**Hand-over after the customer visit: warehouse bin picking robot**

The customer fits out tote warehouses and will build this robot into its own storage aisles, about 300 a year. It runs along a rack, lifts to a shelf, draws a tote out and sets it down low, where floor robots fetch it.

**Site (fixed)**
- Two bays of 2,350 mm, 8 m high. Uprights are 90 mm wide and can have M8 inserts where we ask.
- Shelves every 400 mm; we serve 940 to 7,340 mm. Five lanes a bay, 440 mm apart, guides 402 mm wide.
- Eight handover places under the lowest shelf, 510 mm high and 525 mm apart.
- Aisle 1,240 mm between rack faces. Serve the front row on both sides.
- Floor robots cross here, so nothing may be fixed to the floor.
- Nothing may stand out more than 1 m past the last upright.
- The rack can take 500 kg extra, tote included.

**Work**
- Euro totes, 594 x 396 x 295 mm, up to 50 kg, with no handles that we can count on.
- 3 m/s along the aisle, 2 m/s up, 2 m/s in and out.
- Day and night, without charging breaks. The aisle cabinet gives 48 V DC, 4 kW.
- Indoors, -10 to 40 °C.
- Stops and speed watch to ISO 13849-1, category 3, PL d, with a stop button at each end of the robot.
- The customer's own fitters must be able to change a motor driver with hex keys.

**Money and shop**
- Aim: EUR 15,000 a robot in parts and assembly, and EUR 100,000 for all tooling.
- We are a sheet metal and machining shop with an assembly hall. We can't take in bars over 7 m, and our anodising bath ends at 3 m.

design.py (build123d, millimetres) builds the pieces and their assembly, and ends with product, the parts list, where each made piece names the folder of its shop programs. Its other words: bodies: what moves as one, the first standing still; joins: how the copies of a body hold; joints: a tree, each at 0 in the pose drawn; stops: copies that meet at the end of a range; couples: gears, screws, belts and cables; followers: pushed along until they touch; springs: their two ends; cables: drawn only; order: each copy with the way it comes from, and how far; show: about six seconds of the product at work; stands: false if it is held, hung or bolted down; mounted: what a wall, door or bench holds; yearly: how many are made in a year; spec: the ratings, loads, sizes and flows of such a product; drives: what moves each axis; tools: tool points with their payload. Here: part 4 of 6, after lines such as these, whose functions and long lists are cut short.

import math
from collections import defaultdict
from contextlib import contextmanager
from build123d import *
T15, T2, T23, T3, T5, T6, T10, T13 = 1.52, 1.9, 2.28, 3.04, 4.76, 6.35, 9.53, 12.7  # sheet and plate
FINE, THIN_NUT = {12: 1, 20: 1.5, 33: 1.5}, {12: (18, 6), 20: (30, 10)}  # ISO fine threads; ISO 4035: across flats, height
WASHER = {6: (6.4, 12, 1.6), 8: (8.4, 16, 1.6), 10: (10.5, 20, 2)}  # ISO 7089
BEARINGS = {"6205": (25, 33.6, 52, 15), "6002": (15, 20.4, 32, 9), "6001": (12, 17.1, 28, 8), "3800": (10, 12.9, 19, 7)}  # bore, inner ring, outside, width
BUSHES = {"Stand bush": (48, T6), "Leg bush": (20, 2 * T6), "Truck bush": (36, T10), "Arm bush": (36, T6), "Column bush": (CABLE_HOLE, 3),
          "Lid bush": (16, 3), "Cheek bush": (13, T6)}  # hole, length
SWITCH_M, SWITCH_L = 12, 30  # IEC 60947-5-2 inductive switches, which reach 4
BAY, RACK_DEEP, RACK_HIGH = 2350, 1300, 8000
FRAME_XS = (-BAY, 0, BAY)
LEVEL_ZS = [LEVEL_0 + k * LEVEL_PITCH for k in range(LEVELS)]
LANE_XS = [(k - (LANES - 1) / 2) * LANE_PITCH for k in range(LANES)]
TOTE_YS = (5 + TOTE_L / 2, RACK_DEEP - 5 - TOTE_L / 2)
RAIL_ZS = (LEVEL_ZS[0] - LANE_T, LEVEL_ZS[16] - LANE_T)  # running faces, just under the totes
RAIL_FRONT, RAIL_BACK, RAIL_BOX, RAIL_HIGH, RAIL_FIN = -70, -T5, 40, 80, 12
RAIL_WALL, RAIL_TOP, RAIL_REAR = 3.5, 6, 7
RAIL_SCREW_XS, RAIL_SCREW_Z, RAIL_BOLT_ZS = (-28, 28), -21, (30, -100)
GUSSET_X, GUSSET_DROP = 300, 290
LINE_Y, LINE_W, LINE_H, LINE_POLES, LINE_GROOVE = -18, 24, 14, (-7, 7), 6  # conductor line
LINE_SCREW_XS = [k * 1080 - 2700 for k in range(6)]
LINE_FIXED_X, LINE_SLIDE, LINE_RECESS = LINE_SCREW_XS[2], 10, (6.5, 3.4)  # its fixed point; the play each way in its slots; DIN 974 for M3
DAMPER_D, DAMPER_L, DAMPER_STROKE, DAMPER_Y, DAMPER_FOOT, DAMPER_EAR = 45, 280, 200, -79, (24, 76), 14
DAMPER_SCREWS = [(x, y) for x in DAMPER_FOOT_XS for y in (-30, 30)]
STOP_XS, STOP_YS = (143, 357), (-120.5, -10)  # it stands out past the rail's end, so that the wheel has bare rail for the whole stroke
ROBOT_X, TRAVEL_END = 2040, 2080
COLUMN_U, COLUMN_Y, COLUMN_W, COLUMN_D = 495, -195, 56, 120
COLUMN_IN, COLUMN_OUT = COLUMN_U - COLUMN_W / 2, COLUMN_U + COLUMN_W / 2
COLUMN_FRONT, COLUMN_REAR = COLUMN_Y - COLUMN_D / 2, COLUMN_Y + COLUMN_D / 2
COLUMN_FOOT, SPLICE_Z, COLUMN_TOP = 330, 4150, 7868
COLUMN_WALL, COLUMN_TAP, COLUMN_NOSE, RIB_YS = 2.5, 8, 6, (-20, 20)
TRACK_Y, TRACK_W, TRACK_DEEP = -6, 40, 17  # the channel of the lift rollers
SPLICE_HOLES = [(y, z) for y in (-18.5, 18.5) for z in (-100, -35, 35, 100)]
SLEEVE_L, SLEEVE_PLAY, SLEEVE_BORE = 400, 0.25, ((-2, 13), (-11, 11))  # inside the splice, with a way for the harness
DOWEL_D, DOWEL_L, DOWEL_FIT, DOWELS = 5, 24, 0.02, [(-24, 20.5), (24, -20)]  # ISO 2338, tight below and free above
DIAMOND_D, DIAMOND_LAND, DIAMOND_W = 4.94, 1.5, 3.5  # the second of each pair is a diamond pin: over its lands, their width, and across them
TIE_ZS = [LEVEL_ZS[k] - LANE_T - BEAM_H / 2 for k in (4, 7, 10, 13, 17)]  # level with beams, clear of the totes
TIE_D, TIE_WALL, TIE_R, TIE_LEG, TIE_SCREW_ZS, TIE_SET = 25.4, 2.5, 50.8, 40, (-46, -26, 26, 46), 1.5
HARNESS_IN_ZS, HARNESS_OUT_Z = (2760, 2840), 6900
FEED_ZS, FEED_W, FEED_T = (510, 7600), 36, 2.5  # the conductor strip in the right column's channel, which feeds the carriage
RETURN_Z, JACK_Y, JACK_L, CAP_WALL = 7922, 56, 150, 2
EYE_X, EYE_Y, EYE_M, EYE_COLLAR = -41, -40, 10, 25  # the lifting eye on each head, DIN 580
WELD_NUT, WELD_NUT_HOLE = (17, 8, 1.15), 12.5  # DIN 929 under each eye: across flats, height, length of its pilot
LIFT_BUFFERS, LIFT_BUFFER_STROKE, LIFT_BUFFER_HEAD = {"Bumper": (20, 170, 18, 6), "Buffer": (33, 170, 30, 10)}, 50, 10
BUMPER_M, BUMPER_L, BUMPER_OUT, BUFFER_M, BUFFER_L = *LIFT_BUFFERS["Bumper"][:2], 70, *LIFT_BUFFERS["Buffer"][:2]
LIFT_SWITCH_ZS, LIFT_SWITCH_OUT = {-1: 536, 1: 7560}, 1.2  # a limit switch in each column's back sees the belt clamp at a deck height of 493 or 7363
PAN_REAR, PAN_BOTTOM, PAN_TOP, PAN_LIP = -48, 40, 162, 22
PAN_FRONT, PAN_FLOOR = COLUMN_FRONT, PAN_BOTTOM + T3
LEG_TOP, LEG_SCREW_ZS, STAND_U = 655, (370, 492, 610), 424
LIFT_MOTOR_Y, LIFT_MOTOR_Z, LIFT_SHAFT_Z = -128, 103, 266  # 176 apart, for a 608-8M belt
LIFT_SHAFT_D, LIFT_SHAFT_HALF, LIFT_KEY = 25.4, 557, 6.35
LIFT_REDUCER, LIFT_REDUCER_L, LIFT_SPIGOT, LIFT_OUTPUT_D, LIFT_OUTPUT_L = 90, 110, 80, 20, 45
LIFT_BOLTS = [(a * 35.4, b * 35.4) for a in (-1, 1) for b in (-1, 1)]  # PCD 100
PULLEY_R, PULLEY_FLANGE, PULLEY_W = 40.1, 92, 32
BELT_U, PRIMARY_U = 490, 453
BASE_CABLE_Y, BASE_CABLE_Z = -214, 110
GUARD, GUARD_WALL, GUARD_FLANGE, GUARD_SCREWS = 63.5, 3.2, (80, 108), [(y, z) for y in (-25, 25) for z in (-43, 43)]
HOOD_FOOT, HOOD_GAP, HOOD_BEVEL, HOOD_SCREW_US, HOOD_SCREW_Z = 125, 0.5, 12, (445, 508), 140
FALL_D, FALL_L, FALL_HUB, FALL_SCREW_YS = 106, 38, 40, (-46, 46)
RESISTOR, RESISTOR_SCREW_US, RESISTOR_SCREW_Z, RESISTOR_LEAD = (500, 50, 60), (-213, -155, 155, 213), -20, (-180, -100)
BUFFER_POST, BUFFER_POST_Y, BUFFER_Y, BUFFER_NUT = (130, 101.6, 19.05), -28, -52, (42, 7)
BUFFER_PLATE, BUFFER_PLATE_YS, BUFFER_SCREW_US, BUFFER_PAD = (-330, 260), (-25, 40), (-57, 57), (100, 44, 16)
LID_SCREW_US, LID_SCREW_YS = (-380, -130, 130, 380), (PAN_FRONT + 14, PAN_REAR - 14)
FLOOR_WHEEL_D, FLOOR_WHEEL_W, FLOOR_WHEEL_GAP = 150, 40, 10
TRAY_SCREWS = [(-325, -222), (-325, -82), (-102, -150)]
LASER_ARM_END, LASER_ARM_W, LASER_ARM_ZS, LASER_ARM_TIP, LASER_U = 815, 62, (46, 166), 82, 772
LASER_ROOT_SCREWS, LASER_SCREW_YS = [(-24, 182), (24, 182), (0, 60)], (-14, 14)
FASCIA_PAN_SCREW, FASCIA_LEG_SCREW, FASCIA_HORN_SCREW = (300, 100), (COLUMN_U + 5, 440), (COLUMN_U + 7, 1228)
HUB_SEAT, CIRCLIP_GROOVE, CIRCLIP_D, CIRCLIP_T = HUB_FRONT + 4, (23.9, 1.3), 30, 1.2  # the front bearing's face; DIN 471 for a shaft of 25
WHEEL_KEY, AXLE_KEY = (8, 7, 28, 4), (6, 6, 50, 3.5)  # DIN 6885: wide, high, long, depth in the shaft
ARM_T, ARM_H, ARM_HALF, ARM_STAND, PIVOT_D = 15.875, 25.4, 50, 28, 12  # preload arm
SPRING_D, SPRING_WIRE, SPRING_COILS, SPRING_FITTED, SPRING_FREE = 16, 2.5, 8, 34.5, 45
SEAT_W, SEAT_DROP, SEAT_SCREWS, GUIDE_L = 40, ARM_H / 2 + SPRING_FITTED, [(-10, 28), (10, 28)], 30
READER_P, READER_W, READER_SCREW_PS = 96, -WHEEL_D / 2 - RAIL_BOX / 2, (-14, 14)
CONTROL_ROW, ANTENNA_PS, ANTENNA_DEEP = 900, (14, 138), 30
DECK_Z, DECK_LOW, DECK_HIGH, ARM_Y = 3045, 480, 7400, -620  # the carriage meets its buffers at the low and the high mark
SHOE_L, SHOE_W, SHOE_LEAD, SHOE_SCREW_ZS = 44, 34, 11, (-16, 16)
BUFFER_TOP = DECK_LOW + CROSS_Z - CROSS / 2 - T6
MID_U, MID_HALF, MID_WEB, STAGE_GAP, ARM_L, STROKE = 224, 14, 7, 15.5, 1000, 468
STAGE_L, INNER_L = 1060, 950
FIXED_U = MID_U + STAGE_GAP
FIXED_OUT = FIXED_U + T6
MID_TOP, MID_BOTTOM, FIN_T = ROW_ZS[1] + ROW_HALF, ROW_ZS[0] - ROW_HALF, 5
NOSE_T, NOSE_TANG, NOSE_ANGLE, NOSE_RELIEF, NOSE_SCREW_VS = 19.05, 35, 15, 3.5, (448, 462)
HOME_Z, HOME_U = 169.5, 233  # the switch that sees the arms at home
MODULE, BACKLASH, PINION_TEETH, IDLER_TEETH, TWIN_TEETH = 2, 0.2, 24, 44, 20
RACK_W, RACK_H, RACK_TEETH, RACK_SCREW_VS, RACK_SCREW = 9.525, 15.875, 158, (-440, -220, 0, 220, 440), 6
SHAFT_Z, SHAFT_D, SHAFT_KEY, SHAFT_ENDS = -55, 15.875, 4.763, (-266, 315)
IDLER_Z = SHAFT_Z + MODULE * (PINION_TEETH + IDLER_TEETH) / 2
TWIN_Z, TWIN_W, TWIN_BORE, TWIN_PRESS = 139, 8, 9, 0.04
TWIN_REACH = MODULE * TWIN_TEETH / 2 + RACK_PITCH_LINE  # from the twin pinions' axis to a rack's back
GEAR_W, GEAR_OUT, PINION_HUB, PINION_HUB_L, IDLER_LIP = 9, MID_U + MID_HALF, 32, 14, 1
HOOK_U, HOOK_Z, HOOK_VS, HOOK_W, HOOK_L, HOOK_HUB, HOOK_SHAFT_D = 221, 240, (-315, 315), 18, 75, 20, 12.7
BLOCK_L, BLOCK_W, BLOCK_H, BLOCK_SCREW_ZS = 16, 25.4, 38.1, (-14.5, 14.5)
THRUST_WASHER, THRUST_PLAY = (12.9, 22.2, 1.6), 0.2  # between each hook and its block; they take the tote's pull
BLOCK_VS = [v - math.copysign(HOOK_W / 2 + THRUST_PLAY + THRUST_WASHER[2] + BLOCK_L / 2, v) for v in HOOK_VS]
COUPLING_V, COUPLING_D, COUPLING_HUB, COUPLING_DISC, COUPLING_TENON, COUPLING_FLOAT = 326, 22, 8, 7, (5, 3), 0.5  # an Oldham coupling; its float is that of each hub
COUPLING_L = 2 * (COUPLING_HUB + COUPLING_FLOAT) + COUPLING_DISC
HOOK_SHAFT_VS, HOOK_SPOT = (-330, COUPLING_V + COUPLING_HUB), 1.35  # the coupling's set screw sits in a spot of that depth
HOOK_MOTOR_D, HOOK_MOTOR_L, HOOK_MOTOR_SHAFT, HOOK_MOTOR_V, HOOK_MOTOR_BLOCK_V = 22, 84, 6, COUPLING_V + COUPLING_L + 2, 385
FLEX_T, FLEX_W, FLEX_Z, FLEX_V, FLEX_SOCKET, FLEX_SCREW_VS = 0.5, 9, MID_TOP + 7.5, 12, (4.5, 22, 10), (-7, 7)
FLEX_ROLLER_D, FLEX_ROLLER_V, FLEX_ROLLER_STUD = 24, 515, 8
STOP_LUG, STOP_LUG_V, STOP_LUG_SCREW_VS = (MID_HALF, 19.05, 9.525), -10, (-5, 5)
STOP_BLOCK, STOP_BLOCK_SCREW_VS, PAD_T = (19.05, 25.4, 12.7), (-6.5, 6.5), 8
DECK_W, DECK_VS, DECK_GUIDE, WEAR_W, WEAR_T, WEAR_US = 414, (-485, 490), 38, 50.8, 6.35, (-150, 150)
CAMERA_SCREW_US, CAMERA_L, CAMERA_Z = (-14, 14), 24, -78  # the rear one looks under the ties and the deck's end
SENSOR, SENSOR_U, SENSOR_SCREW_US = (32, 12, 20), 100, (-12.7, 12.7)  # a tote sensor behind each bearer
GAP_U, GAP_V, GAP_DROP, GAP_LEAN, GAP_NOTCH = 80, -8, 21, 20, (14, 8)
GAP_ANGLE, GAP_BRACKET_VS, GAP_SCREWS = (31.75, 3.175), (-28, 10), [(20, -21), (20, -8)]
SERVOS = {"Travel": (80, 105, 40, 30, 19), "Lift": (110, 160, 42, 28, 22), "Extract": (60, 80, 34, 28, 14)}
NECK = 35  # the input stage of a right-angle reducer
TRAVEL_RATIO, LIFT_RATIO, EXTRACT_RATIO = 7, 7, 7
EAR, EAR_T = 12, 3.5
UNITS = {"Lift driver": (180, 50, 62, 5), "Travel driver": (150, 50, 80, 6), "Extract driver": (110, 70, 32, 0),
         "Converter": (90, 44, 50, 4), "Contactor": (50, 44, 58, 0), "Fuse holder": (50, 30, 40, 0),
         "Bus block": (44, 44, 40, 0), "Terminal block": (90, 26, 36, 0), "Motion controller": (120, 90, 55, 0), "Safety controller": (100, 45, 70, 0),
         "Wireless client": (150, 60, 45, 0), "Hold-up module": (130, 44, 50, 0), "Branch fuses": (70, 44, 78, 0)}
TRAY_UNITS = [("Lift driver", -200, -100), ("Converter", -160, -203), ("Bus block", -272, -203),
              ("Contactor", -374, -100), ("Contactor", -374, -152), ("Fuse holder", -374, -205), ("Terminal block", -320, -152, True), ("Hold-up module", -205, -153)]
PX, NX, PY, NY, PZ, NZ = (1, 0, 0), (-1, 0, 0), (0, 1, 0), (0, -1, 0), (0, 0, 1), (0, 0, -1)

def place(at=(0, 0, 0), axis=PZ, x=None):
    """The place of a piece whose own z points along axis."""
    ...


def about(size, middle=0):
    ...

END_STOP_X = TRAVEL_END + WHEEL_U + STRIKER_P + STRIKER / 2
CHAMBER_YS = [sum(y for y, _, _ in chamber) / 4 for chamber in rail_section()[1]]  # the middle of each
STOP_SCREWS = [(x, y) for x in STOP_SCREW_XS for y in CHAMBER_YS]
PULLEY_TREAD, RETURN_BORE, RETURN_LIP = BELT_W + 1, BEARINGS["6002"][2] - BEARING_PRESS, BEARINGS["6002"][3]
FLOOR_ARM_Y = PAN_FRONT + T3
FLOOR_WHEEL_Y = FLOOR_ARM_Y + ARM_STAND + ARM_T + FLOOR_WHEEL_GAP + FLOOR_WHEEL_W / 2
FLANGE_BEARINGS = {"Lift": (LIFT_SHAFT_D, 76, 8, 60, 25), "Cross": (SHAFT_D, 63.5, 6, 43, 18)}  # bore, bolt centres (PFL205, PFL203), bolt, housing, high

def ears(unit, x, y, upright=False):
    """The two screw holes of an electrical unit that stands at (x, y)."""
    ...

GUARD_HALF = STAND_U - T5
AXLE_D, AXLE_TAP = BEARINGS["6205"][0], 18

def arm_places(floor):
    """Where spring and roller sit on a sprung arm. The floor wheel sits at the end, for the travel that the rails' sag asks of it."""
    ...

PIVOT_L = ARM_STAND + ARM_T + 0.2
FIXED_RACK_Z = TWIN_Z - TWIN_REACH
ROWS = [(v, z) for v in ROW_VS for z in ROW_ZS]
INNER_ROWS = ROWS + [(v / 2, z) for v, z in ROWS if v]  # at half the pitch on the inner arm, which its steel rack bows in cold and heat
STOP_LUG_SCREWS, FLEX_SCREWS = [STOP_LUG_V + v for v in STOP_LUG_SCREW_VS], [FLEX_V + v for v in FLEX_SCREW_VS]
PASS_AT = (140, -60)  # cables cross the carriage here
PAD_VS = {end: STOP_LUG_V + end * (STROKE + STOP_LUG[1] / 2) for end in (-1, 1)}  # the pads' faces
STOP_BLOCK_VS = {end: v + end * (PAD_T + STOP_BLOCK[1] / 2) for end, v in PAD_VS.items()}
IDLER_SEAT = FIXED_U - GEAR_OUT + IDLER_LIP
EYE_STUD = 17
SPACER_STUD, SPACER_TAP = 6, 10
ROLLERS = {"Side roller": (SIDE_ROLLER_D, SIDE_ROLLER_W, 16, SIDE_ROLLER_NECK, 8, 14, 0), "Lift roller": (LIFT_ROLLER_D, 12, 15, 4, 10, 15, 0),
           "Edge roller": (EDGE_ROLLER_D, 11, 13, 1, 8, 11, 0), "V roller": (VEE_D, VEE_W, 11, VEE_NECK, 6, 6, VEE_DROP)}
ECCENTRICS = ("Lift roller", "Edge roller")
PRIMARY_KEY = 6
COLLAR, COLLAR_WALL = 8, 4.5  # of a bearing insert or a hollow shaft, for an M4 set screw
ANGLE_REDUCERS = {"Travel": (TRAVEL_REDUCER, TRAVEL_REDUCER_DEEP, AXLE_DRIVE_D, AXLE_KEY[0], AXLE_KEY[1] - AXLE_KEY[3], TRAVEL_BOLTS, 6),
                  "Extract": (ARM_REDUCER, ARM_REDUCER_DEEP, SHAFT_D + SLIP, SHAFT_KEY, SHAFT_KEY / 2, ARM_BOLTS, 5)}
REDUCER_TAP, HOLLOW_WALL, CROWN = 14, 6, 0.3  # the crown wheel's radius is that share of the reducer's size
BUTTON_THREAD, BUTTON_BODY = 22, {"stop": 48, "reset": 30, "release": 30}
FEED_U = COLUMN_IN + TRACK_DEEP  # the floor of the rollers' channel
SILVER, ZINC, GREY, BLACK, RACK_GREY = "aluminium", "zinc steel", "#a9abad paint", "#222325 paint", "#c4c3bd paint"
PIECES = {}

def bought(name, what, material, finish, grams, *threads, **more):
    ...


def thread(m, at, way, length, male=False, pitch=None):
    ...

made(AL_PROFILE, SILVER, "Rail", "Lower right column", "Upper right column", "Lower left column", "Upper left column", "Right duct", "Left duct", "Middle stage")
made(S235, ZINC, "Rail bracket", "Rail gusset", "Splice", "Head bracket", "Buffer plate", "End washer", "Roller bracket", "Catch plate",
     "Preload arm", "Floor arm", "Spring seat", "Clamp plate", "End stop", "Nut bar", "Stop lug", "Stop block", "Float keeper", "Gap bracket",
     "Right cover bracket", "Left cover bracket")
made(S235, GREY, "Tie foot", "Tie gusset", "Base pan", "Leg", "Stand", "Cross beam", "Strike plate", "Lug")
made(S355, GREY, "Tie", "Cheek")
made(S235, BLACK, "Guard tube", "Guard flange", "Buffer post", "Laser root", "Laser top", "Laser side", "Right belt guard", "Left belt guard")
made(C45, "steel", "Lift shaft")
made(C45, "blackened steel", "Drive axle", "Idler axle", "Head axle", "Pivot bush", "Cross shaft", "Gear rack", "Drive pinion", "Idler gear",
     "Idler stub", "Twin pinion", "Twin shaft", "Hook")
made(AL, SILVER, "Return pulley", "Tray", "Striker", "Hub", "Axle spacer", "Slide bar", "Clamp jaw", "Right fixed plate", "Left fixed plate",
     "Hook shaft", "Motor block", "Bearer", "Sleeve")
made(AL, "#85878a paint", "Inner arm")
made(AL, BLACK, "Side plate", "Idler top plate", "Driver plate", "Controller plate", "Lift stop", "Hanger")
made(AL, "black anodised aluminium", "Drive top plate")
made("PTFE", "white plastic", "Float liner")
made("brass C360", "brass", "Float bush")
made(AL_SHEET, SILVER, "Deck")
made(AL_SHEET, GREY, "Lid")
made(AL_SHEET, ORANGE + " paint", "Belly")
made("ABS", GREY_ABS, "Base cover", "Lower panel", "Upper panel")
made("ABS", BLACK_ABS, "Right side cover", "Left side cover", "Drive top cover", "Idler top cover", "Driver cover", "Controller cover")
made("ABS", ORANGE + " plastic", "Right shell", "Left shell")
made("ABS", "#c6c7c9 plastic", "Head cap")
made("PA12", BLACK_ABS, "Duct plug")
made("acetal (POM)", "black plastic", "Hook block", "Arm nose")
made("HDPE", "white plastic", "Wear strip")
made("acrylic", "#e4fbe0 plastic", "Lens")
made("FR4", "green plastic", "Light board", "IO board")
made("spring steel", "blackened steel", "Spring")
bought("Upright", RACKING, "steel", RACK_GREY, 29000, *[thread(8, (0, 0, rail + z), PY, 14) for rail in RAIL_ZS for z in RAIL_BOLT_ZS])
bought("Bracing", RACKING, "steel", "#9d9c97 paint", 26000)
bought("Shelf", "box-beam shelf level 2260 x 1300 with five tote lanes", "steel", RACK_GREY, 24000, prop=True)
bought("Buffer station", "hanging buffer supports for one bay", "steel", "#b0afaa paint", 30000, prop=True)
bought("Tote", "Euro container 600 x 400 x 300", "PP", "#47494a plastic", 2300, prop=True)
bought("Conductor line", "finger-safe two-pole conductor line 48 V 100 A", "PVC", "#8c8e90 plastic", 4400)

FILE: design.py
bought("Position strip", "self-adhesive position code strip 30 wide", "PET", "#d2d1cc plastic", 90)
bought("Collector", "current collector, two poles with doubled shoes, 48 V 100 A", "PA6", "black plastic", 650)
bought("Travel buffer", f"hydraulic buffer on feet, stroke {DAMPER_STROKE}, 1500 J", "steel", "blackened steel", 3200)
# The carriage brings 210 J to the top pair, and 360 J to the one below; that is 8.5 kN, or 1.4 kN m in each cheek.
for name, joules, grams in (("Bumper", 120, 240), ("Buffer", 600, 650)):
    m, length, *_ = LIFT_BUFFERS[name]
    bought(name, f"hydraulic buffer M{m} x {FINE[m]}, stroke {LIFT_BUFFER_STROKE}, {joules} J", "steel", "blackened steel", grams,
           thread(m, (0, 0, length), NZ, length - LIFT_BUFFER_STROKE - LIFT_BUFFER_HEAD, True))
bought("Buffer nut", f"ring nut M{BUFFER_M} x {FINE[BUFFER_M]}", "steel", "blackened steel", 28, thread(BUFFER_M, (0, 0, 0), PZ, BUFFER_NUT[1]))
bought("Buffer pad", "self-adhesive polyurethane stop pad {} x {} x {}".format(*BUFFER_PAD), "rubber", "black rubber", 83)
bought("Proximity switch", "inductive proximity switch M12 x 1, 24 V 0.3 W", "brass", "steel", 15, thread(SWITCH_M, (0, 0, 0), PZ, SWITCH_L, True))
bought("Eye bolt", f"lifting eye bolt DIN 580 M{EYE_M}, 230 kg", "steel", ZINC, 110, thread(EYE_M, (0, 0, 0), NZ, EYE_STUD, True))
bought("Weld nut", f"hexagon weld nut DIN 929 M{EYE_M}", "steel", "steel", 10, thread(EYE_M, (0, 0, -WELD_NUT[2]), PZ, sum(WELD_NUT[1:])))
bought("Circlip", f"external circlip DIN 471, {AXLE_D} x {CIRCLIP_T}", "spring steel", "blackened steel", 2, flexible=True)
bought("Pulley circlip", f"internal circlip DIN 472, {round(RETURN_BORE)} x {CIRCLIP_T}", "spring steel", "blackened steel", 2, flexible=True)
PIECES["Dowel"] = {"bought": f"ISO2338 {DOWEL_D}x{DOWEL_L}"}
bought("Diamond pin", f"hardened diamond locating pin, shank {DOWEL_D} m6, head {DIAMOND_D}, {DOWEL_L} long", "steel", "steel", 3)
bought("Jack screw", f"fully threaded socket screw M6 x {JACK_L}", "steel", ZINC, 29, thread(6, (0, 0, 0), NZ, JACK_L, True))
for name, (hole, _) in BUSHES.items():
    bought(name, f"push-in cable bush for a {hole} mm hole", "PA6", "black plastic", hole / 16)
bought("Stop pad", "self-adhesive polyurethane stop pad 19 x 12 x 8", "rubber", "black rubber", 2)
bought("Wheel", "polyurethane drive wheel 125 x 40, bore 25 H7 with keyway", "steel", "#b5762e plastic", 1400)
bought("Floor wheel", "polyurethane wheel 150 x 40 with sealed ball bearings", "aluminium", "black rubber", 950)
bought("Floor wheel sleeve", PIECES["Floor wheel"]["bought"], "steel", "steel", 90)
for name, (d, wide, _, _, m, stud, drop) in ROLLERS.items():
    bought(name, f"sealed {'V-tread' if drop else 'polyamide-coated'}{' eccentric' * (name in ECCENTRICS)} stud roller {d} x {wide}, M{m}", "steel", "steel",
           round(d * d * wide / 200 + m), thread(m, (0, 0, 0), NZ, stud, True))
for name, bore, key in (("Shaft pulley", LIFT_SHAFT_D, LIFT_KEY), ("Motor pulley", LIFT_OUTPUT_D, PRIMARY_KEY)):
    bought(name, f"timing pulley HTD 32-8M-25, bore {bore} with keyway", "aluminium", SILVER, 380, thread(5, ((bore + key) / 2, 0, 0), PX, 20))
bought("Lift belt", "open steel-cord polyurethane toothed belt HTD 8M-25, 15.6 m", "TPU", "black rubber", 2400)
bought("Primary belt", "carbon-cord polyurethane toothed belt HTD 608-8M-25", "TPU", "black rubber", 90)
for which, masses in (("Lift", (260, 80)), ("Cross", (100, 38))):
    bore, *_, high = FLANGE_BEARINGS[which]
    for part, grams in zip(("housing", "insert"), masses):
        bought(f"{which} bearing {part}", f"sealed two-bolt flange bearing, bore {bore}", "steel", "steel", grams,
               *[thread(4, (bore / 2, 0, high - 1 - COLLAR / 2), PX, COLLAR_WALL)] * (part == "insert"))
for size, (bore, _, outside, wide) in BEARINGS.items():
    for ring, grams in (("inner", 6), ("outer", 16)):
        PIECES[f"Bearing {size} {ring} ring"] = {"bought": f"BEARING {size}"} if size != "3800" else \
            {"bought": f"sealed double-row ball bearing 3800, {bore} x {outside} x {wide}", "material": "steel", "finish": "steel", "grams": grams / 3}
KEYS = {"Wheel key": WHEEL_KEY[:3], "Axle key": AXLE_KEY[:3], "Long lift key": (LIFT_KEY, LIFT_KEY, 68),
        "Long cross key": (SHAFT_KEY, SHAFT_KEY, 85), "Short cross key": (SHAFT_KEY, SHAFT_KEY, 22)}
for name, (wide, high, length) in KEYS.items():
    bought(name, f"parallel key {wide} x {high} x {length}", "steel", "steel", round(wide * high * length * 0.0078, 1))
GEARMOTORS = {"Travel": ("right-angle reducer 7:1 with servo motor 48 V 750 W 2.39 N m, 2.4 N m brake, encoder", (1800, 650, 600, 250, 3000, 600)),
              "Lift": ("planetary reducer 7:1 with servo motor 48 V 2.5 kW 7.96 N m, 16 N m brake, multi-turn absolute encoder", (5500, 2000, 1300, 400, 2500, 900)),
              "Extract": ("right-angle reducer 7:1 with servo motor 48 V 400 W 1.27 N m, 1.5 N m brake, absolute encoder", (900, 330, 350, 150, 1150, 280))}

for which, (what, masses) in GEARMOTORS.items():
    bolts, m, way = (LIFT_BOLTS, 6, NZ) if which == "Lift" else (*ANGLE_REDUCERS[which][5:], PZ)
    for part, finish, grams in zip(("stator", "rotor", "brake", "encoder", "reducer", "output"), (BLACK, "steel", "#55575a paint", "black plastic", SILVER, "steel"), masses):
        bought(f"{which} {part}", what, "steel", finish, grams, *[thread(m, (x, y, 0), way, REDUCER_TAP) for x, y in bolts if part == "reducer"])
for which, (_, deep, bore, *_) in ANGLE_REDUCERS.items():
    PIECES[f"{which} output"]["threads"] = [thread(4, (-bore / 2, 0, deep + 1 + COLLAR / 2), NX, HOLLOW_WALL)]
for name, grams in (("Hook motor", 150), ("Hook motor shaft", 5)):
    bought(name, "servo motor 24 V 20 W, 22 mm, with planetary gearbox 84:1, 1.2 N m, built-in CAN driver, multi-turn absolute encoder", "steel", "steel", grams)
COUPLING = f"Oldham coupling {COUPLING_D} x {COUPLING_L:g}, bores {HOOK_SHAFT_D} and {HOOK_MOTOR_SHAFT}, 3 N m, axial float {2 * COUPLING_FLOAT:g} each way"
COUPLING_BORES = {"Coupling shaft hub": HOOK_SHAFT_D, "Coupling motor hub": HOOK_MOTOR_SHAFT}
for name, bore in COUPLING_BORES.items():
    bought(name, COUPLING, "aluminium", SILVER, 7, thread(3, (bore / 2, 0, COUPLING_HUB / 2), PX, (COUPLING_D - bore) / 2))
bought("Coupling disc", COUPLING, "acetal (POM)", "black plastic", 3)
bought("Thrust washer", "oil-impregnated bronze thrust washer {} x {} x {}".format(*THRUST_WASHER), "phosphor bronze", "bronze", 3)
for name, what, finish, grams in [
        ("Lift driver", "servo driver 48 V, 75 A rated, 190 A peak, with safe torque off, brake output and chopper", "#3a3c40 paint", 950),
        ("Travel driver", "servo driver 48 V, 25 A rated, 70 A peak, with safe torque off and brake output", "#8f9194 paint", 650),
        ("Extract driver", "servo driver 48 V, 15 A rated, 35 A peak, with safe torque off and brake output", "#3a3c40 paint", 300),
        ("Converter", "DC converter 48 V to 24 V 240 W", SILVER, 350), ("Contactor", "DC contactor 48 V 100 A, 24 V coil, mirror contact", "black plastic", 220),
        ("Fuse holder", "fuse holder with a 100 A and a 10 A fuse", "black plastic", 110), ("Bus block", "two-pole distribution block 125 A with a branch fused at 63 A", "#6d7075 plastic", 160),
        ("Branch fuses", "two-pole fuse block 58 V DC, 63 A in, three branches with fuses of 32, 32 and 20 A", "#6d7075 plastic", 200),
        ("Hold-up module", "supercapacitor hold-up module 24 V 10 A, 500 J, with power-fail contact", "#3a3c40 paint", 380),
        ("Terminal block", "signal terminal block 24 V, 32 ways in keyed sockets", "#6d7075 plastic", 90),
        ("Motion controller", "motion controller 24 V 15 W with CANopen and Ethernet", "#3a3c40 paint", 600),
        ("Safety controller", "safety controller 24 V 5 W with speed and position monitor, category 3, PL d", "yellow plastic", 300), ("Wireless client", "wireless client 24 V 6 W", "#3a3c40 paint", 350)]:
    ports = [thread(6, (p - sum(ANTENNA_PS) / 2, -UNITS[name][1] / 2, ANTENNA_DEEP), PY, 10) for p in ANTENNA_PS if name == "Wireless client"]
    bought(name, what, "aluminium", finish, grams, *ports)
bought("Braking resistor", "braking resistor 0.5 ohm 1000 W, 6.3 kW for 3 s, in a touch guard, with thermal cut-out", "aluminium", BLACK, 2100,
       *[thread(5, (u, 0, RESISTOR_SCREW_Z), PY, 10) for u in RESISTOR_SCREW_US])
bought("Antenna", "dual-band rod antenna with RP-SMA plug", "ABS", "#55575a plastic", 35)
bought("Antenna plug", PIECES["Antenna"]["bought"], "brass", "steel", 10, thread(6, (0, 0, 0), NZ, 8, True))
for kind, what, colour in (("stop", "emergency stop button, two NC contacts", "#d9231a"), ("reset", "reset button", "#1f5fd0"), ("release", "brake release button", "#1c1c1e")):
    bought(f"{kind.title()} button", f"22 mm {what}, 24 V", "PA6", colour + " plastic", 50, thread(BUTTON_THREAD, (0, 0, 0), NZ, 14, True, 1))
bought("Button seal", "sealing washer for a 22 mm button", "rubber", "black rubber", 0.5)
bought("Button nut", "ring nut M22 x 1", "PA6", "black plastic", 3, thread(BUTTON_THREAD, (0, 0, 0), PZ, 5, pitch=1))
bought("Stop legend", "yellow legend disc 60 for a 22 mm stop button", "ABS", "#f4c918 plastic", 4)
bought("Laser", "obstacle laser scanner 24 V 3 W", "ABS", "#8d8f92 plastic", 160, *[thread(4, (0, y, 0), PZ, 10) for y in LASER_SCREW_YS])
bought("Strip reader", "position strip reader 24 V 3 W", "aluminium", "#c9cacc paint", 90, *[thread(4, (x, 0, 0), PZ, 10) for x in READER_SCREW_PS])
bought("Slot camera", "wide-angle slot code camera 24 V 3 W", "aluminium", BLACK, 70)
bought("Tote sensor", "diffuse photoelectric sensor 24 V 0.5 W", "ABS", "black plastic", 12)
bought("Fall catch", "centrifugal fall catch for a keyed shaft, 150 N m, with trip switch", "steel", "blackened steel", 1100,
       *[thread(6, (y, 0, 0), PZ, 12) for y in FALL_SCREW_YS])
bought("Fall catch hub", PIECES["Fall catch"]["bought"], "steel", "steel", 700)
bought("Lift conductor", "self-adhesive eight-pole conductor strip 48 V 20 A, 7 m", "PVC", "#55575a plastic", 1500)
bought("Lift shoe", "eight-pole sliding collector 48 V 20 A in a metal holder", "aluminium", "black plastic", 60,
       *[thread(4, (0, 0, z), PX, 11) for z in SHOE_SCREW_ZS])
bought("Flex socket", "clamping socket for a flat cable, 24 V 3 A and CAN, in a steel holder", "steel", "steel", 6,
       *[thread(3, (0, v, 0), PX, FLEX_SOCKET[0]) for v in FLEX_SCREW_VS])
bought("Flex roller", f"sealed flanged stud roller {FLEX_ROLLER_D} x {FLEX_W} with a foam tread, M4", "aluminium", "black plastic", 10,
       thread(4, (0, 0, 0), NZ, FLEX_ROLLER_STUD, True))

# ================================================================ where each copy goes, in the order of assembly
PLACES, BODIES, JOINS, ORDER = defaultdict(list), defaultdict(list), [], [[]]
NAMED = {}  # the copies that joints, couples and drives refer to
SCREW_STANDARDS = {"cap": "ISO4762", "button": "ISO7380", "sunk": "ISO10642", "set": "ISO4026"}
SIDES, STAGES = {1: "right", -1: "left"}, {1: "extract", -1: "left middle stage"}


class Bench:
    """Puts copies on one body, in the coordinates of one frame."""

    def __init__(self, body, frame):
        self.body, self.frame = body, frame

    def on(self, body=None, at=Location()):
        return Bench(body or self.body, self.frame * at)

    def point(self, at):
        return [round(c, 3) for c in (self.frame * Pos(at)).position]

    def way(self, way):
        return [round(b - a, 4) for a, b in zip(self.frame.position, (self.frame * Pos(way)).position)]

    def put(self, piece, at=(0, 0, 0), axis=PZ, x=None, way=None, travel=60, together=False, **how):
        """One step: a copy at each point, which comes in from way (its axis, if none is given), or belongs to the step before."""
        names = []
        for point in at if isinstance(at, list) else [at]:
            PLACES[piece].append(self.frame * place(point, axis, x))
            names.append(f"{piece}-{len(PLACES[piece])}")
        BODIES[self.body] += names
        if together:
            ORDER[-1][-1]["put"] += names
        else:
            ORDER[-1].append({"put": list(names), **(self.steps(way or axis, travel, **how))})
        return names if isinstance(at, list) else names[0]

    def steps(self, way, travel, path=None, in_place=None):
        return {"in_place": in_place} if in_place else {"path": [self.way(move) for move in path]} if path else {"from": self.way(way), "travel": travel}

    def screws(self, kind, m, length, at, axis, deep=0):
        name = f"{kind.title()} screw M{m}x{length}"
        PIECES[name] = {"bought": f"{SCREW_STANDARDS[kind]} M{m}x{length}"}
        return self.put(name, at, axis, travel=length + deep + 2)

    def nuts(self, m, at, axis, way=None, travel=14):
        PIECES[f"Nut M{m}"] = {"bought": f"ISO4035 M{m}x{FINE[m]}" if m in FINE else f"ISO4032 M{m}"}
        return self.put(f"Nut M{m}", at, axis, way=way, travel=travel)

    def clinch_nuts(self, m, at, axis, sheet):
        PIECES[f"Clinch nut M{m}"] = {"bought": f"CLINCH M{m}"}
        join("press", sheet, *self.put(f"Clinch nut M{m}", at, axis, travel=10))

    def bush(self, name, at, axis, plate, **how):
        """A cable bush, pushed in along axis."""
        join("press", self.put(name, at, axis, way=tuple(-c for c in axis), travel=15, **how), plate)

    def washer(self, m, at, axis):
        PIECES[f"Washer M{m}"] = {"bought": f"ISO7089 M{m}"}
        return self.put(f"Washer M{m}", at, axis, travel=14)

    def spacers(self, m, length, at, axis):
        name = f"Spacer M{m}x{length}"
        bought(name, f"hexagon spacer M{m} x {length}, male and female", "steel", ZINC, round(length * m * m / 58, 1),
               thread(m, (0, 0, 0), NZ, SPACER_STUD, True), thread(m, (0, 0, length), NZ, min(SPACER_TAP, length - 2)))
        return self.put(name, at, axis, travel=SPACER_STUD + 2)

    def bearing(self, size, at, axis, inner_body, way=None, travel=40):
        outer = self.put(f"Bearing {size} outer ring", at, axis, way=way, travel=travel)
        return outer, self.on(inner_body).put(f"Bearing {size} inner ring", at, axis, together=True)

    def switch(self, face, axis, seat):
        """A proximity switch in a tapped hole, locked by a nut that lies seat behind its face."""
        self.put("Proximity switch", face, axis, travel=SWITCH_L)
        self.nuts(SWITCH_M, tuple(Vector(face) + Vector(axis) * seat), axis, travel=SWITCH_L)

    def unit(self, name, x, y, upright=False):
        """An electrical unit on the plane z = 0."""
        self.put(name, (x, y, 0), x=PY if upright else PX, travel=130)
        self.screws("cap", 4, 8, [(a, b, EAR_T) for a, b in ears(name, x, y, upright)], PZ)

    @contextmanager
    def group(self, name, way=PZ, travel=200, path=None):
        """What is built aside, and then comes in as one."""
        ORDER.append([])
        yield
        steps = ORDER.pop()
        ORDER[-1] += [{"group": name, "steps": steps}, {"put": ["@" + name], **self.steps(way, travel, path)}]


def join(how, one, *others):
    JOINS.extend([one, other, how] for other in others)


JOINTS, STOPS, COUPLES, FOLLOWERS, SPRINGS = [], [], [], [], []


def joint(bench, name, kind, on, at, axis, span=None, **more):
    """The joint of the body of that name."""
    JOINTS.append({"name": name, "type": kind, "on": on, "moves": name, "at": bench.point(at), "axis": bench.way(axis), **({"range": span} if span else {}), **more})


def couple(follows, drive, ratio, between, **how):
    COUPLES.append({"follows": follows, "drive": drive, **({"ratio": ratio} if ratio else {}), "between": between, **how})


def per_mm(radius):
    """Degrees that a wheel turns for each millimetre."""
    return 180 / (math.pi * radius)


RACK = Bench("rack", Location())
MAST = Bench("travel", Pos(ROBOT_X, 0, 0))
TRUCK = MAST.on("upper truck")
CARRIAGE = Bench("lift", Pos(ROBOT_X, ARM_Y, DECK_Z))


def fit_gearmotor(bench, which, name, output_body, keyway, travel=120, path=None):
    """A servo on its reducer, whose mounting face is the bench's z = 0."""
    reducer = bench.put(f"{which} reducer", travel=travel, path=path)
    output = bench.on(output_body).put(f"{which} output", x=keyway, together=True)
    if which == "Lift":
        servo = bench.on(at=Pos(0, 0, -LIFT_REDUCER_L) * Rot(0, 0, 180))  # its sockets face the open front of the pan
    else:
        size, deep = ANGLE_REDUCERS[which][:2]
        servo = bench.on(at=place((0, -size / 2 - NECK, deep / 2), PY, PX if which == "Travel" else NX))
    stator, *_ = [servo.put(f"{which} {part}", together=True) for part in ("stator", "brake", "encoder")]
    rotor = servo.on(name).put(f"{which} rotor", together=True)
    joint(servo, name, "hinge", bench.body, (0, 0, -SERVOS[which][1] / 2), PZ)
    couple(name, output_body, {"Travel": TRAVEL_RATIO, "Lift": LIFT_RATIO, "Extract": EXTRACT_RATIO}[which], [rotor, output], unit=True)
    NAMED[name] = [stator, rotor]
    return reducer, output


def rotor_reach(which):
    """From a servo's flange to just short of the reducer's output."""
    return (LIFT_REDUCER_L - 70 if which == "Lift" else NECK + (0.5 - CROWN) * ANGLE_REDUCERS[which][0]) - 0.3


def fit_flange_bearing(bench, which, at, side, shaft_body):
    bore, centres, bolt, _, high = FLANGE_BEARINGS[which]
    out, (x, y, z) = (side, 0, 0), at
    bench.put(f"{which} bearing housing", at, out, PY)
    bench.on(shaft_body).put(f"{which} bearing insert", (x + side, y, z), out, NZ, together=True)
    bench.on(shaft_body).screws("set", 4, 5, (x + side * (high - COLLAR / 2), y, z - bore / 2 - 5), NZ)
    if which == "Lift":
        for e in about(centres):
            bench.nuts(bolt, (x - side * T6, y + e, z), (-side, 0, 0), way=(0, math.copysign(1, e), 0), travel=60)
    bench.screws("cap", bolt, 25 if which == "Lift" else 12, [(x + side * bolt, y + e, z) for e in about(centres)], out)


def fit_preload(bench, name, wall, floor=False):
    """A sprung arm on the face y = 0; it presses a roller under the rail with 280 N, or the floor wheel on the floor with 105 N."""
    arm, middle, seat_z, (push, tip) = bench.on(name), ARM_STAND + ARM_T / 2, -SEAT_DROP, arm_places(floor)
    bench.put("Pivot bush", (-ARM_HALF, 0, 0), PY, path=[(0, 22, 0), (0, 0, -150)] if floor else None)
    with bench.group(name, PY, 30):
        arm.put("Floor arm" if floor else "Preload arm", (0, ARM_STAND, 0))
        head = arm.screws("cap", 6, 12, (push, middle, -ARM_H / 2), NZ)
        if not floor:
            arm.put("Side roller", (tip, ARM_STAND + ARM_T, 0), PY, travel=20)
    bench.washer(8, (-ARM_HALF, PIVOT_L, 0), PY)
    if floor:
        bench.screws("cap", 8, 60, (-ARM_HALF, -wall, 0), NY)
        bench.nuts(8, (-ARM_HALF, PIVOT_L + WASHER[8][2], 0), PY)
    else:
        bench.washer(8, (-ARM_HALF, PIVOT_L + WASHER[8][2], 0), PY)  # keeps the screw's tip off the column
        bench.screws("cap", 8, 55, (-ARM_HALF, PIVOT_L + 2 * WASHER[8][2], 0), PY)
    spring = bench.put("Spring", (push, middle, seat_z), way=NZ, travel=90 if floor else 40)
    bench.put("Spring seat", (push, 0, seat_z), path=[(0, 0, -20), (0, 25, 0), (0, 0, -70)])
    bench.screws("button", 6, 10 if floor else 16, [(push + p, -wall, seat_z + w) for p, w in SEAT_SCREWS], NY)
    guide = bench.screws("cap", 6, GUIDE_L, (push, middle, seat_z - T6), NZ)
    # It swings until the guide screw's edge meets the head of the screw in the arm. It also follows a dip past 0, which the range leaves out
    swing = round(math.degrees((SPRING_FITTED - 6 - GUIDE_L + T6) / (ARM_HALF + push + 3)), 1)
    joint(bench, name, "hinge", bench.body, (-ARM_HALF, middle, 0), PY, [0, swing])
    STOPS.append({"joint": name, "at": swing, "between": [head, guide]})
    SPRINGS.append({"copy": spring, "from": [bench.body, bench.point((push, middle, seat_z))], "to": [name, bench.point((push, middle, -ARM_H / 2))]})


def fit_floor_wheel(arm):
    tip, middle = arm_places(floor=True)[1], FLOOR_WHEEL_Y - FLOOR_ARM_Y
    arm.put("Floor wheel sleeve", (tip, ARM_STAND + ARM_T, 0), PY, way=NZ, travel=200)
    arm.on("floor wheel").put("Floor wheel", (tip, middle, 0), PY, together=True)
    arm.screws("cap", 8, 65, (tip, middle + FLOOR_WHEEL_W / 2 + 1, 0), PY)
    joint(arm, "floor wheel", "hinge", arm.body, (tip, middle, 0), PY)


def fit_rack():
    uprights = {}
    for x in FRAME_XS:
        uprights[x] = [RACK.put("Upright", (x, 0, 0), way=PX, travel=200), RACK.put("Upright", (x, RACK_DEEP, 0), x=NX, together=True)]
        RACK.put("Bracing", (x, 0, 0), together=True)
    NAMED["frames"] = sum(uprights.values(), [])
    for x0, x1 in zip(FRAME_XS, FRAME_XS[1:]):
        station = RACK.put("Buffer station", ((x0 + x1) / 2, 0, 0), way=NY, travel=RACK_DEEP + 50)
        shelves = RACK.put("Shelf", [((x0 + x1) / 2, 0, z) for z in LEVEL_ZS], way=NY, travel=RACK_DEEP + 50)
        for shelf in [station, *shelves]:
            join("rests", shelf, *uprights[x0], *uprights[x1])
        NAMED["shelves", (x0 + x1) / 2] = shelves


PICK = (BAY / 2 + LANE_XS[1], TOTE_YS[0], LEVEL_ZS[12])


def fit_totes():
    for middle in (-BAY / 2, BAY / 2):
        for shelf, z in list(zip(NAMED["shelves", middle], LEVEL_ZS))[::2]:
            for y in TOTE_YS:
                for x in LANE_XS:
                    if (middle + x, y, z) == PICK:
                        NAMED["tote"] = RACK.on("tote").put("Tote", PICK, way=PY, travel=RACK_DEEP, together=x != LANE_XS[0])
                    else:
                        join("rests", RACK.put("Tote", (middle + x, y, z), way=PY, travel=RACK_DEEP, together=x != LANE_XS[0]), shelf)


def fit_rail(level, z):
    rail = RACK.on(at=Pos(0, 0, z))
    with rail.group(f"{level} rail", NY, 100):
        NAMED[level, "rail"] = rail.put("Rail")
        for x in FRAME_XS:
            gusset = level == "lower" and x == 0
            rail.put("Rail gusset" if gusset else "Rail bracket", (x, 0, 0), NY, way=PY)
            rail.screws("sunk", 6, 12, [(x + s, 0, RAIL_SCREW_Z) for s in RAIL_SCREW_XS + (GUSSET_X,) * gusset], PY)
        join("glue", rail.put("Position strip", (0, RAIL_FRONT, -RAIL_BOX / 2), way=NY), NAMED[level, "rail"])
        if level == "lower":
            rail.put("Conductor line", (0, LINE_Y, -RAIL_BOX), way=NZ)
            # Those in the slots are only run down to touch, so that the line slides as it warms.
            rail.screws("cap", 3, 16, [(x, LINE_Y, -RAIL_BOX - LINE_H + LINE_RECESS[1]) for x in LINE_SCREW_XS], NZ, deep=LINE_RECESS[1])
    rail.screws("button", 8, 16, [(x, RAIL_BACK, dz) for x in FRAME_XS for dz in RAIL_BOLT_ZS], NY)


def fit_end_stops():
    for z in RAIL_ZS:
        for side in SIDES:
            end, out = RACK.on(at=Pos(side * END_STOP_X, 0, z)), (side, 0, 0)
            for y in CHAMBER_YS:
                end.put("Nut bar", (0, y, -RAIL_TOP), NZ, out, way=out, travel=STOP_XS[0])
            end.put("End stop", (0, 0, T13 * (side < 0)), (0, 0, side), out, way=PZ)
            end.screws("cap", 8, 30, [(side * x, y, T13) for x, y in STOP_SCREWS], PZ)
            buffer = end.put("Travel buffer", (0, DAMPER_Y, T13), x=out)
            end.screws("cap", 8, 25, [(side * x, DAMPER_Y + y, T13 + DAMPER_EAR) for x, y in DAMPER_SCREWS], PZ)
            if z == RAIL_ZS[0]:
                STOPS.append({"joint": "travel", "at": side * TRAVEL_END - ROBOT_X, "between": [NAMED["striker", "lower", side], buffer]})

def fit_base():
    pan = MAST.put("Base pan")
    MAST.clinch_nuts(4, [(u, y, PAN_TOP - T3) for u in LID_SCREW_US for y in LID_SCREW_YS], NZ, pan)
    MAST.clinch_nuts(5, [(u, y, PAN_BOTTOM) for u, y in TRAY_SCREWS], NZ, pan)
    MAST.clinch_nuts(5, [(s * FASCIA_PAN_SCREW[0], PAN_FRONT + T3, FASCIA_PAN_SCREW[1]) for s in SIDES], PY, pan)
    for y, way in ((PAN_FRONT + T3, PY), (PAN_REAR - T3, NY)):
        MAST.clinch_nuts(4, [(s * u, y, HOOD_SCREW_Z) for s in SIDES for u in HOOD_SCREW_US], way, pan)
    for side in SIDES:
        for piece, u in (("Stand", STAND_U), ("Leg", COLUMN_OUT)):
            plate = MAST.put(piece, (side * u - T6 * (side < 0), 0, 0), PX, way=(side, 0, 0), travel=120)
            join("weld", plate, pan)  # MIG fillets
            MAST.bush(f"{piece} bush", (side * u, BASE_CABLE_Y, BASE_CABLE_Z), (side, 0, 0), plate, path=[(-side * 15, 0, 0), (0, 60, 0), (0, 0, 150)])
    front_wall = MAST.on(at=place((ARM_HALF, FLOOR_ARM_Y, FLOOR_WHEEL_D / 2), NZ, NX))
    fit_preload(front_wall, "floor arm", T3, floor=True)
    motor = MAST.on(at=place((STAND_U, LIFT_MOTOR_Y, LIFT_MOTOR_Z), PX, PY))
    fit_gearmotor(motor, "Lift", "lift rotor", "lift output", PY, path=[(0, 0, -LIFT_OUTPUT_L - 3), (0, 150, 0)])
    MAST.screws("cap", 6, 16, [(STAND_U + T6, LIFT_MOTOR_Y + y, LIFT_MOTOR_Z + z) for y, z in LIFT_BOLTS], PX)
    output, shaft = MAST.on("lift output"), MAST.on("lift shaft", Pos(0, COLUMN_Y, LIFT_SHAFT_Z))
    first = output.put("Motor pulley", (PRIMARY_U, LIFT_MOTOR_Y, LIFT_MOTOR_Z), PX, PZ, path=[(PULLEY_W + 3, 0, 0), (0, 0, 150)])
    output.screws("set", 5, 12, (PRIMARY_U, LIFT_MOTOR_Y, LIFT_MOTOR_Z + (LIFT_OUTPUT_D + PRIMARY_KEY) / 2 + 12), PZ)
    fit_floor_wheel(front_wall.on("floor arm"))
    tray = MAST.on(at=Pos(0, 0, PAN_FLOOR + T5))
    tray.put("Tray", (0, 0, -T5), travel=130)
    tray.screws("cap", 5, 10, [(u, y, 0) for u, y in TRAY_SCREWS], PZ)
    for unit in TRAY_UNITS:
        tray.unit(*unit)
    MAST.bush("Lid bush", (*RESISTOR_LEAD, PAN_TOP + T15), NZ, MAST.put("Lid", (0, 0, PAN_TOP), travel=200))
    MAST.screws("button", 4, 8, [(u, y, PAN_TOP + T15) for u in LID_SCREW_US for y in LID_SCREW_YS], PZ)
    guard = shaft.on(MAST.body)
    with guard.group("shaft guard", PZ, 150):
        tube = guard.put("Guard tube")
        join("weld", tube, *[guard.put("Guard flange", (side * GUARD_HALF, 0, 0), (side, 0, 0)) for side in SIDES])
        join("weld", tube, guard.put("Buffer post", (0, 0, GUARD / 2)))
        post = guard.on(at=Pos(0, 0, GUARD / 2 + BUFFER_POST[2]))
        join("glue", post.put("Buffer plate"), post.put("Buffer pad", (0, 0, T3)))
        post.screws("cap", 4, 10, [(u, 0, T3) for u in BUFFER_SCREW_US], PZ)
        NAMED["lift buffer"] = guard.put("Buffer", (0, BUFFER_Y, BUFFER_TOP - LIFT_SHAFT_Z), NZ, way=PZ, travel=BUFFER_L)
        post.put("Buffer nut", (0, BUFFER_Y, 0), travel=BUFFER_L / 2)
        guard.put("Braking resistor", (0, GUARD / 2, 0), way=PY)  # in the open air, behind the tube
        guard.screws("cap", 5, 70, [(u, -GUARD / 2, RESISTOR_SCREW_Z) for u in RESISTOR_SCREW_US], NY)
    for side in SIDES:
        guard.screws("cap", 6, 10, [(side * GUARD_HALF, y, z) for y, z in GUARD_SCREWS], (-side, 0, 0))
    # The fall catch acts on the shaft itself, so it holds the carriage if the primary belt or the motor's brake fails.
    guard.put("Fall catch", (-STAND_U - T6, 0, 0), NX, way=PZ, travel=120)
    shaft.put("Fall catch hub", (-STAND_U - T6, 0, 0), NX, PZ, together=True)
    guard.screws("cap", 6, 16, [(-STAND_U, y, 0) for y in FALL_SCREW_YS], PX)
    second, *pulleys = shaft.put("Shaft pulley", [(u, 0, 0) for u in (PRIMARY_U, BELT_U, -BELT_U)], PX, PZ, way=PZ, travel=120)
    belt = MAST.put("Primary belt", (PRIMARY_U, LIFT_MOTOR_Y, LIFT_MOTOR_Z), PX, (0, COLUMN_Y - LIFT_MOTOR_Y, LIFT_SHAFT_Z - LIFT_MOTOR_Z), in_place="threaded")
    shaft.put("Lift shaft", way=PX, travel=2 * LIFT_SHAFT_HALF)
    for side in SIDES:
        shaft.put("Long lift key", (side * (PRIMARY_U + BELT_U) / 2, 0, (LIFT_SHAFT_D - LIFT_KEY) / 2), PX, PZ, way=(side, 0, 0), travel=130)
    shaft.screws("set", 5, 12, [(u, 0, (LIFT_SHAFT_D + LIFT_KEY) / 2 + 12) for u in (PRIMARY_U, BELT_U, -BELT_U)], PZ)
    for side in SIDES:
        fit_flange_bearing(guard, "Lift", (side * (COLUMN_OUT + T6), 0, 0), side, "lift shaft")
    joint(shaft, "lift shaft", "hinge", MAST.body, (0, 0, 0), PX)
    joint(MAST, "lift output", "hinge", MAST.body, (STAND_U, LIFT_MOTOR_Y, LIFT_MOTOR_Z), PX)
    couple("lift output", "lift shaft", None, [first, second], belt=belt)
    NAMED["pulleys"] = dict(zip(SIDES, pulleys))
    for side in SIDES:
        arm = MAST.on(at=place((side * (COLUMN_OUT + T6), BASE_CABLE_Y, 0), PZ, (side, 0, 0)))
        laser = LASER_U - COLUMN_OUT - T6
        with arm.group(f"{SIDES[side]} laser arm", PX):
            root = arm.put("Laser root", axis=PX)
            top = arm.put("Laser top", (T6, 0, 0), way=PX)
            for plate in arm.put("Laser side", [(T6, y, 0) for y in about(LASER_ARM_W - T2)], way=PX):
                join("weld", plate, root, top)
        arm.screws("cap", 6, 14, [(T6, y, z) for y, z in LASER_ROOT_SCREWS], PX)
        arm.put("Laser", (laser, 0, LASER_ARM_ZS[1]))
        arm.screws("cap", 4, 10, [(laser, y, LASER_ARM_ZS[1] - T3) for y in LASER_SCREW_YS], NZ)


def flank(side):
    """The outer face of a column: x points away from it."""
    return MAST.on(at=place((side * COLUMN_OUT, COLUMN_Y, 0), PZ, (side, 0, 0)))


def fit_columns():
    for side, hand in SIDES.items():
        face = flank(side)
        lower = MAST.put(f"Lower {hand} column", (side * COLUMN_U, COLUMN_Y, COLUMN_FOOT), travel=LEG_TOP)
        face.screws("cap", 6, 14, [(T6, y, z) for y in RIB_YS for z in LEG_SCREW_ZS], PX)
        first, second = [(side * (COLUMN_U + x), COLUMN_Y + y, SPLICE_Z - DOWEL_L / 2) for x, y in DOWELS]
        join("press", lower, MAST.put("Dowel", first, travel=DOWEL_L))
        # The diamond pin's lands stand square to the line between the pins: it stops twist, and leaves their distance free.
        join("press", lower, MAST.put("Diamond pin", second, x=Vector(second) - Vector(first), travel=DOWEL_L))
        MAST.put("Sleeve", (side * COLUMN_U, COLUMN_Y, SPLICE_Z), (0, 0, side), (side, 0, 0), way=PZ, travel=SLEEVE_L)
        face.put("Splice", (0, 0, SPLICE_Z), PX)
        face.screws("cap", 6, 30, [(T5, y, SPLICE_Z + z) for y, z in SPLICE_HOLES if z < 0], PX)
        upper = MAST.put(f"Upper {hand} column", (side * COLUMN_U, COLUMN_Y, SPLICE_Z), travel=SLEEVE_L)
        face.screws("cap", 6, 30, [(T5, y, SPLICE_Z + z) for y, z in SPLICE_HOLES if z > 0], PX)
        MAST.switch((side * COLUMN_U, COLUMN_REAR - COLUMN_TAP - LIFT_SWITCH_OUT, LIFT_SWITCH_ZS[side]), PY, COLUMN_TAP + LIFT_SWITCH_OUT)
        if side > 0:
            join("glue", MAST.put("Lift conductor", (FEED_U, COLUMN_Y + TRACK_Y, FEED_ZS[0]), way=NX), lower, upper)
            for z in (*HARNESS_IN_ZS, HARNESS_OUT_Z):
                face.bush("Column bush", (0, 0, z), NX, lower if z < SPLICE_Z else upper)
    for k, z in enumerate(TIE_ZS):
        with MAST.group(f"tie {k + 1}", PY):
            tie = MAST.put("Tie", (0, COLUMN_REAR + T5, z))
            for side in SIDES:
                foot = MAST.put("Tie foot", (side * COLUMN_U, COLUMN_REAR, z), PY, way=NY)
                gusset = MAST.put("Tie gusset", (side * (COLUMN_U + (TIE_D + T3) / 2), COLUMN_REAR + T5, z), PX, way=(side, 0, 0))
                join("weld", tie, foot, gusset)
                join("weld", foot, gusset)
        MAST.screws("cap", 6, 12, [(s * COLUMN_U, COLUMN_REAR + T5, z + dz) for s in SIDES for dz in TIE_SCREW_ZS], PY)


def fit_arm(side):
    """One telescopic arm; the left is the right one turned half round, but for its fixed plate."""
    hand = SIDES[side]
    middle, inner, twin, hooks = STAGES[side], f"{hand} arm", f"{hand} twin pinions", f"{hand} hooks"
    fixed = CARRIAGE.on(at=Rot(0, 0, 90 - 90 * side))
    stage, arm, inner_face = fixed.on(middle), fixed.on(inner), MID_U - STAGE_GAP
    plate = CARRIAGE.put(f"{hand.title()} fixed plate", (FIXED_U if side > 0 else -FIXED_OUT, 0, 0), PX)
    CARRIAGE.bush("Arm bush", (side * FIXED_OUT, *PASS_AT), (-side, 0, 0), plate)
    fixed.put("V roller", [(FIXED_U, v, z) for v, z in ROWS], NX, travel=10)
    fixed.put("Flex socket", (FIXED_U, FLEX_V, FLEX_Z), x=NX, way=NX)
    fixed.screws("cap", 3, 10, [(FIXED_OUT, v, FLEX_Z) for v in FLEX_SCREWS], PX)
    fixed_lug = fixed.put("Stop lug", (FIXED_U, STOP_LUG_V, FLEX_Z), x=NX, way=NX)
    fixed.screws("cap", 4, 16, [(FIXED_OUT, v, FLEX_Z) for v in STOP_LUG_SCREWS], PX)
    with fixed.group(f"{hand} middle stage", NY, STAGE_L):
        profile = stage.put("Middle stage", (MID_U, 0, 0))
        outer, ring = stage.bearing("3800", (MID_U - MID_WEB / 2, 0, TWIN_Z), PX, twin)
        join("press", outer, profile)
        shaft = fixed.on(twin).put("Twin shaft", (MID_U, 0, TWIN_Z), PX)
        pinions = [fixed.on(twin).put("Twin pinion", (MID_U + s * MID_HALF, 0, TWIN_Z), (-s, 0, 0), PZ, way=(s, 0, 0)) for s in SIDES]
        join("press", shaft, ring, *pinions)
        drive_rack = stage.put("Gear rack", (GEAR_OUT - RACK_W / 2, 0, MID_BOTTOM), NZ)
        stage.screws("button", 4, 12, [(GEAR_OUT - RACK_W - FIN_T, v, MID_BOTTOM - RACK_SCREW) for v in RACK_SCREW_VS], NX)
        if side > 0:
            stage.screws("button", 6, 8, (MID_U + MID_WEB / 2, 0, HOME_Z), PX)  # the home switch sees its head
    fixed_rack = fixed.put("Gear rack", (FIXED_U - RACK_W / 2, 0, FIXED_RACK_Z), path=[(0, 0, -4.5), (0, -STAGE_L, 0)])
    fixed.screws("cap", 4, 14, [(FIXED_OUT, v, FIXED_RACK_Z + RACK_SCREW) for v in RACK_SCREW_VS], PX)
    swing = fixed.on(hooks, Pos(HOOK_U, 0, HOOK_Z))
    with fixed.group(f"{hand} inner arm", NY, STAGE_L):
        arm.put("Inner arm", (inner_face - T6, 0, 0), PX)
        arm.put("V roller", [(inner_face, v, z) for v, z in INNER_ROWS], PX, travel=10)
        arm.put("Flex socket", (inner_face, FLEX_V, FLEX_Z), way=PX)
        arm.screws("sunk", 3, 10, [(inner_face - T6, v, FLEX_Z) for v in FLEX_SCREWS], NX)
        inner_lug = arm.put("Stop lug", (inner_face, STOP_LUG_V, FLEX_Z), way=PX)
        arm.screws("sunk", 4, 16, [(inner_face - T6, v, FLEX_Z) for v in STOP_LUG_SCREWS], NX)
        arm.put("Hook block", [(inner_face, v, HOOK_Z) for v in BLOCK_VS], way=PX)
        arm.screws("sunk", 3, 16, [(inner_face - T6, v, HOOK_Z + z) for v in BLOCK_VS for z in BLOCK_SCREW_ZS], NX)
        NAMED[hooks] = swing.put("Hook", [(0, v, 0) for v in HOOK_VS], NY, way=PZ, travel=100)
        for s, v in zip((-1, 1), BLOCK_VS):
            arm.put("Thrust washer", (HOOK_U, v + s * BLOCK_L / 2, HOOK_Z), (0, s, 0), way=PZ)
        swing.put("Hook shaft", way=NY, travel=ARM_L)
        swing.screws("cap", 3, 20, [(0, v, HOOK_HUB / 2) for v in HOOK_VS], PZ)
        swing.put("Coupling shaft hub", (0, COUPLING_V, 0), PY, PZ, path=[(0, COUPLING_HUB + 4, 0), (0, 0, 50)])
        swing.put("Coupling disc", (0, COUPLING_V + COUPLING_HUB + COUPLING_FLOAT, 0), PY, PZ, together=True)
        swing.put("Coupling motor hub", (0, COUPLING_V + COUPLING_L, 0), NY, PX, together=True)
        swing.screws("set", 3, 6, (0, COUPLING_V + COUPLING_HUB / 2, HOOK_SHAFT_D / 2 - HOOK_SPOT + 6), PZ)
        arm.put("Motor block", (inner_face, HOOK_MOTOR_BLOCK_V, HOOK_Z), way=PX)
        arm.screws("sunk", 3, 12, [(inner_face - T6, HOOK_MOTOR_BLOCK_V, HOOK_Z + z) for z in BLOCK_SCREW_ZS], NX)
    inner_rack = arm.put("Gear rack", (inner_face + RACK_W / 2, 0, TWIN_Z + TWIN_REACH), NZ, path=[(0, 0, 4.5), (0, -STAGE_L, 0)])
    arm.screws("sunk", 4, 14, [(inner_face - T6, v, TWIN_Z + TWIN_REACH - RACK_SCREW) for v in RACK_SCREW_VS], NX)
    pads = []
    for s in (-side, side):
        holder = stage.put("Stop block", (MID_U, STOP_BLOCK_VS[s], MID_TOP))
        stage.screws("sunk", 4, 25, [(MID_U, STOP_BLOCK_VS[s] + v, MID_TOP + STOP_BLOCK[2]) for v in STOP_BLOCK_SCREW_VS], PZ)
        pads.append(stage.put("Stop pad", (MID_U, PAD_VS[s], MID_TOP), x=(s, 0, 0)))
        join("glue", pads[-1], holder)
    stage.put("Flex roller", (MID_U, FLEX_ROLLER_V, MID_TOP))
    motor = (HOOK_U, HOOK_MOTOR_V, HOOK_Z)
    NAMED[hooks, "motor"] = [arm.put("Hook motor", motor, NY, PZ, way=PY, travel=110), fixed.on(hooks).put("Hook motor shaft", motor, NY, PX, together=True)]
    arm.screws("set", 4, 8, (HOOK_U, HOOK_MOTOR_BLOCK_V, HOOK_Z + HOOK_MOTOR_D / 2 + 8), PZ)
    swing.screws("set", 3, 6, (HOOK_MOTOR_SHAFT / 2 - 0.5 + 6, COUPLING_V + COUPLING_L - COUPLING_HUB / 2, 0), PX)
    for s in (-1, 1):
        arm.put("Arm nose", (inner_face, 0, HOOK_Z), (0, 0, s), way=PZ)
        arm.screws("sunk", 4, 20, [(inner_face - T6, s * v, HOOK_Z) for v in NOSE_SCREW_VS], NX)
    if side > 0:
        fixed.switch((HOME_U, 0, HOME_Z), PX, FIXED_OUT - HOME_U)
    joint(CARRIAGE, middle, "slide", CARRIAGE.body, (side * MID_U, 0, TWIN_Z), PY, [-STROKE, STROKE])
    joint(CARRIAGE, twin, "hinge", middle, (side * MID_U, 0, TWIN_Z), PX)
    joint(CARRIAGE, inner, "slide", middle, (side * MID_U, 0, TWIN_Z), PY, [-STROKE, STROKE])
    joint(swing, hooks, "hinge", inner, (0, 0, 0), PY, [0, 90])
    couple(twin, middle, -per_mm(MODULE * TWIN_TEETH / 2), [pinions[0], fixed_rack], planet=True)
    couple(inner, twin, -1 / per_mm(MODULE * TWIN_TEETH / 2), [inner_rack, pinions[1]])
    for end, pad in zip((1, -1), pads):
        STOPS.extend([{"joint": middle, "at": end * STROKE, "between": [pad, fixed_lug]}, {"joint": inner, "at": -end * STROKE, "between": [inner_lug, pad]}])
    return drive_rack


def fit_idler(side):
    """The gear between a drive pinion and its rack."""
    name, plate = f"{SIDES[side]} idler", CARRIAGE.on(at=Rot(0, 0, 90 - 90 * side) * Pos(0, 0, IDLER_Z))
    with plate.group(name, NX, 40):
        wheel = plate.on(name).put("Idler gear", (GEAR_OUT, 0, 0), NX, PZ)
        outer, inner = plate.on(name).bearing("6001", (FIXED_U - IDLER_SEAT, 0, 0), NX, plate.body)
        join("press", outer, wheel)
        join("press", inner, plate.put("Idler stub", (FIXED_U, 0, 0), NX, way=PX))
    plate.washer(8, (GEAR_OUT - GEAR_W, 0, 0), NX)
    plate.screws("cap", 8, 25, (GEAR_OUT - GEAR_W - WASHER[8][2], 0, 0), NX)
    plate.nuts(8, (FIXED_OUT, 0, 0), PX)
    joint(CARRIAGE, name, "hinge", CARRIAGE.body, (side * (GEAR_OUT - GEAR_W / 2), 0, IDLER_Z), PX)
    return wheel


def fit_camera(v, z, look):
    CARRIAGE.put("Slot camera", (0, v, z), (0, look, 0))
    CARRIAGE.screws("cap", 4, 30, [(u, v + look * CAMERA_L, z) for u in CAMERA_SCREW_US], (0, look, 0))


def deck_end(out):
    """Under one end of the deck, at its gap sensor; y points outward."""
    return CARRIAGE.on(at=Pos(GAP_U, DECK_VS[out > 0], -WEAR_T - T23) * Rot(0, 0, 90 - 90 * out))


def fit_gap_sensor(out):
    end = deck_end(out)
    sensor = end.on(at=Pos(0, GAP_V, -GAP_DROP) * Rot(-GAP_LEAN, 0, 0) * Rot(0, 0, -90))
    with end.group(f"gap sensor at {DECK_VS[out > 0]}", PY, 80):
        end.put("Gap bracket", axis=NZ, x=NX)
        sensor.put("Tote sensor", way=PY)
        sensor.screws("cap", 3, 16, [(u, SENSOR[1], 0) for u in SENSOR_SCREW_US], PY)
    end.screws("button", 4, 8, [(-u, v, T23) for u, v in GAP_SCREWS], PZ)
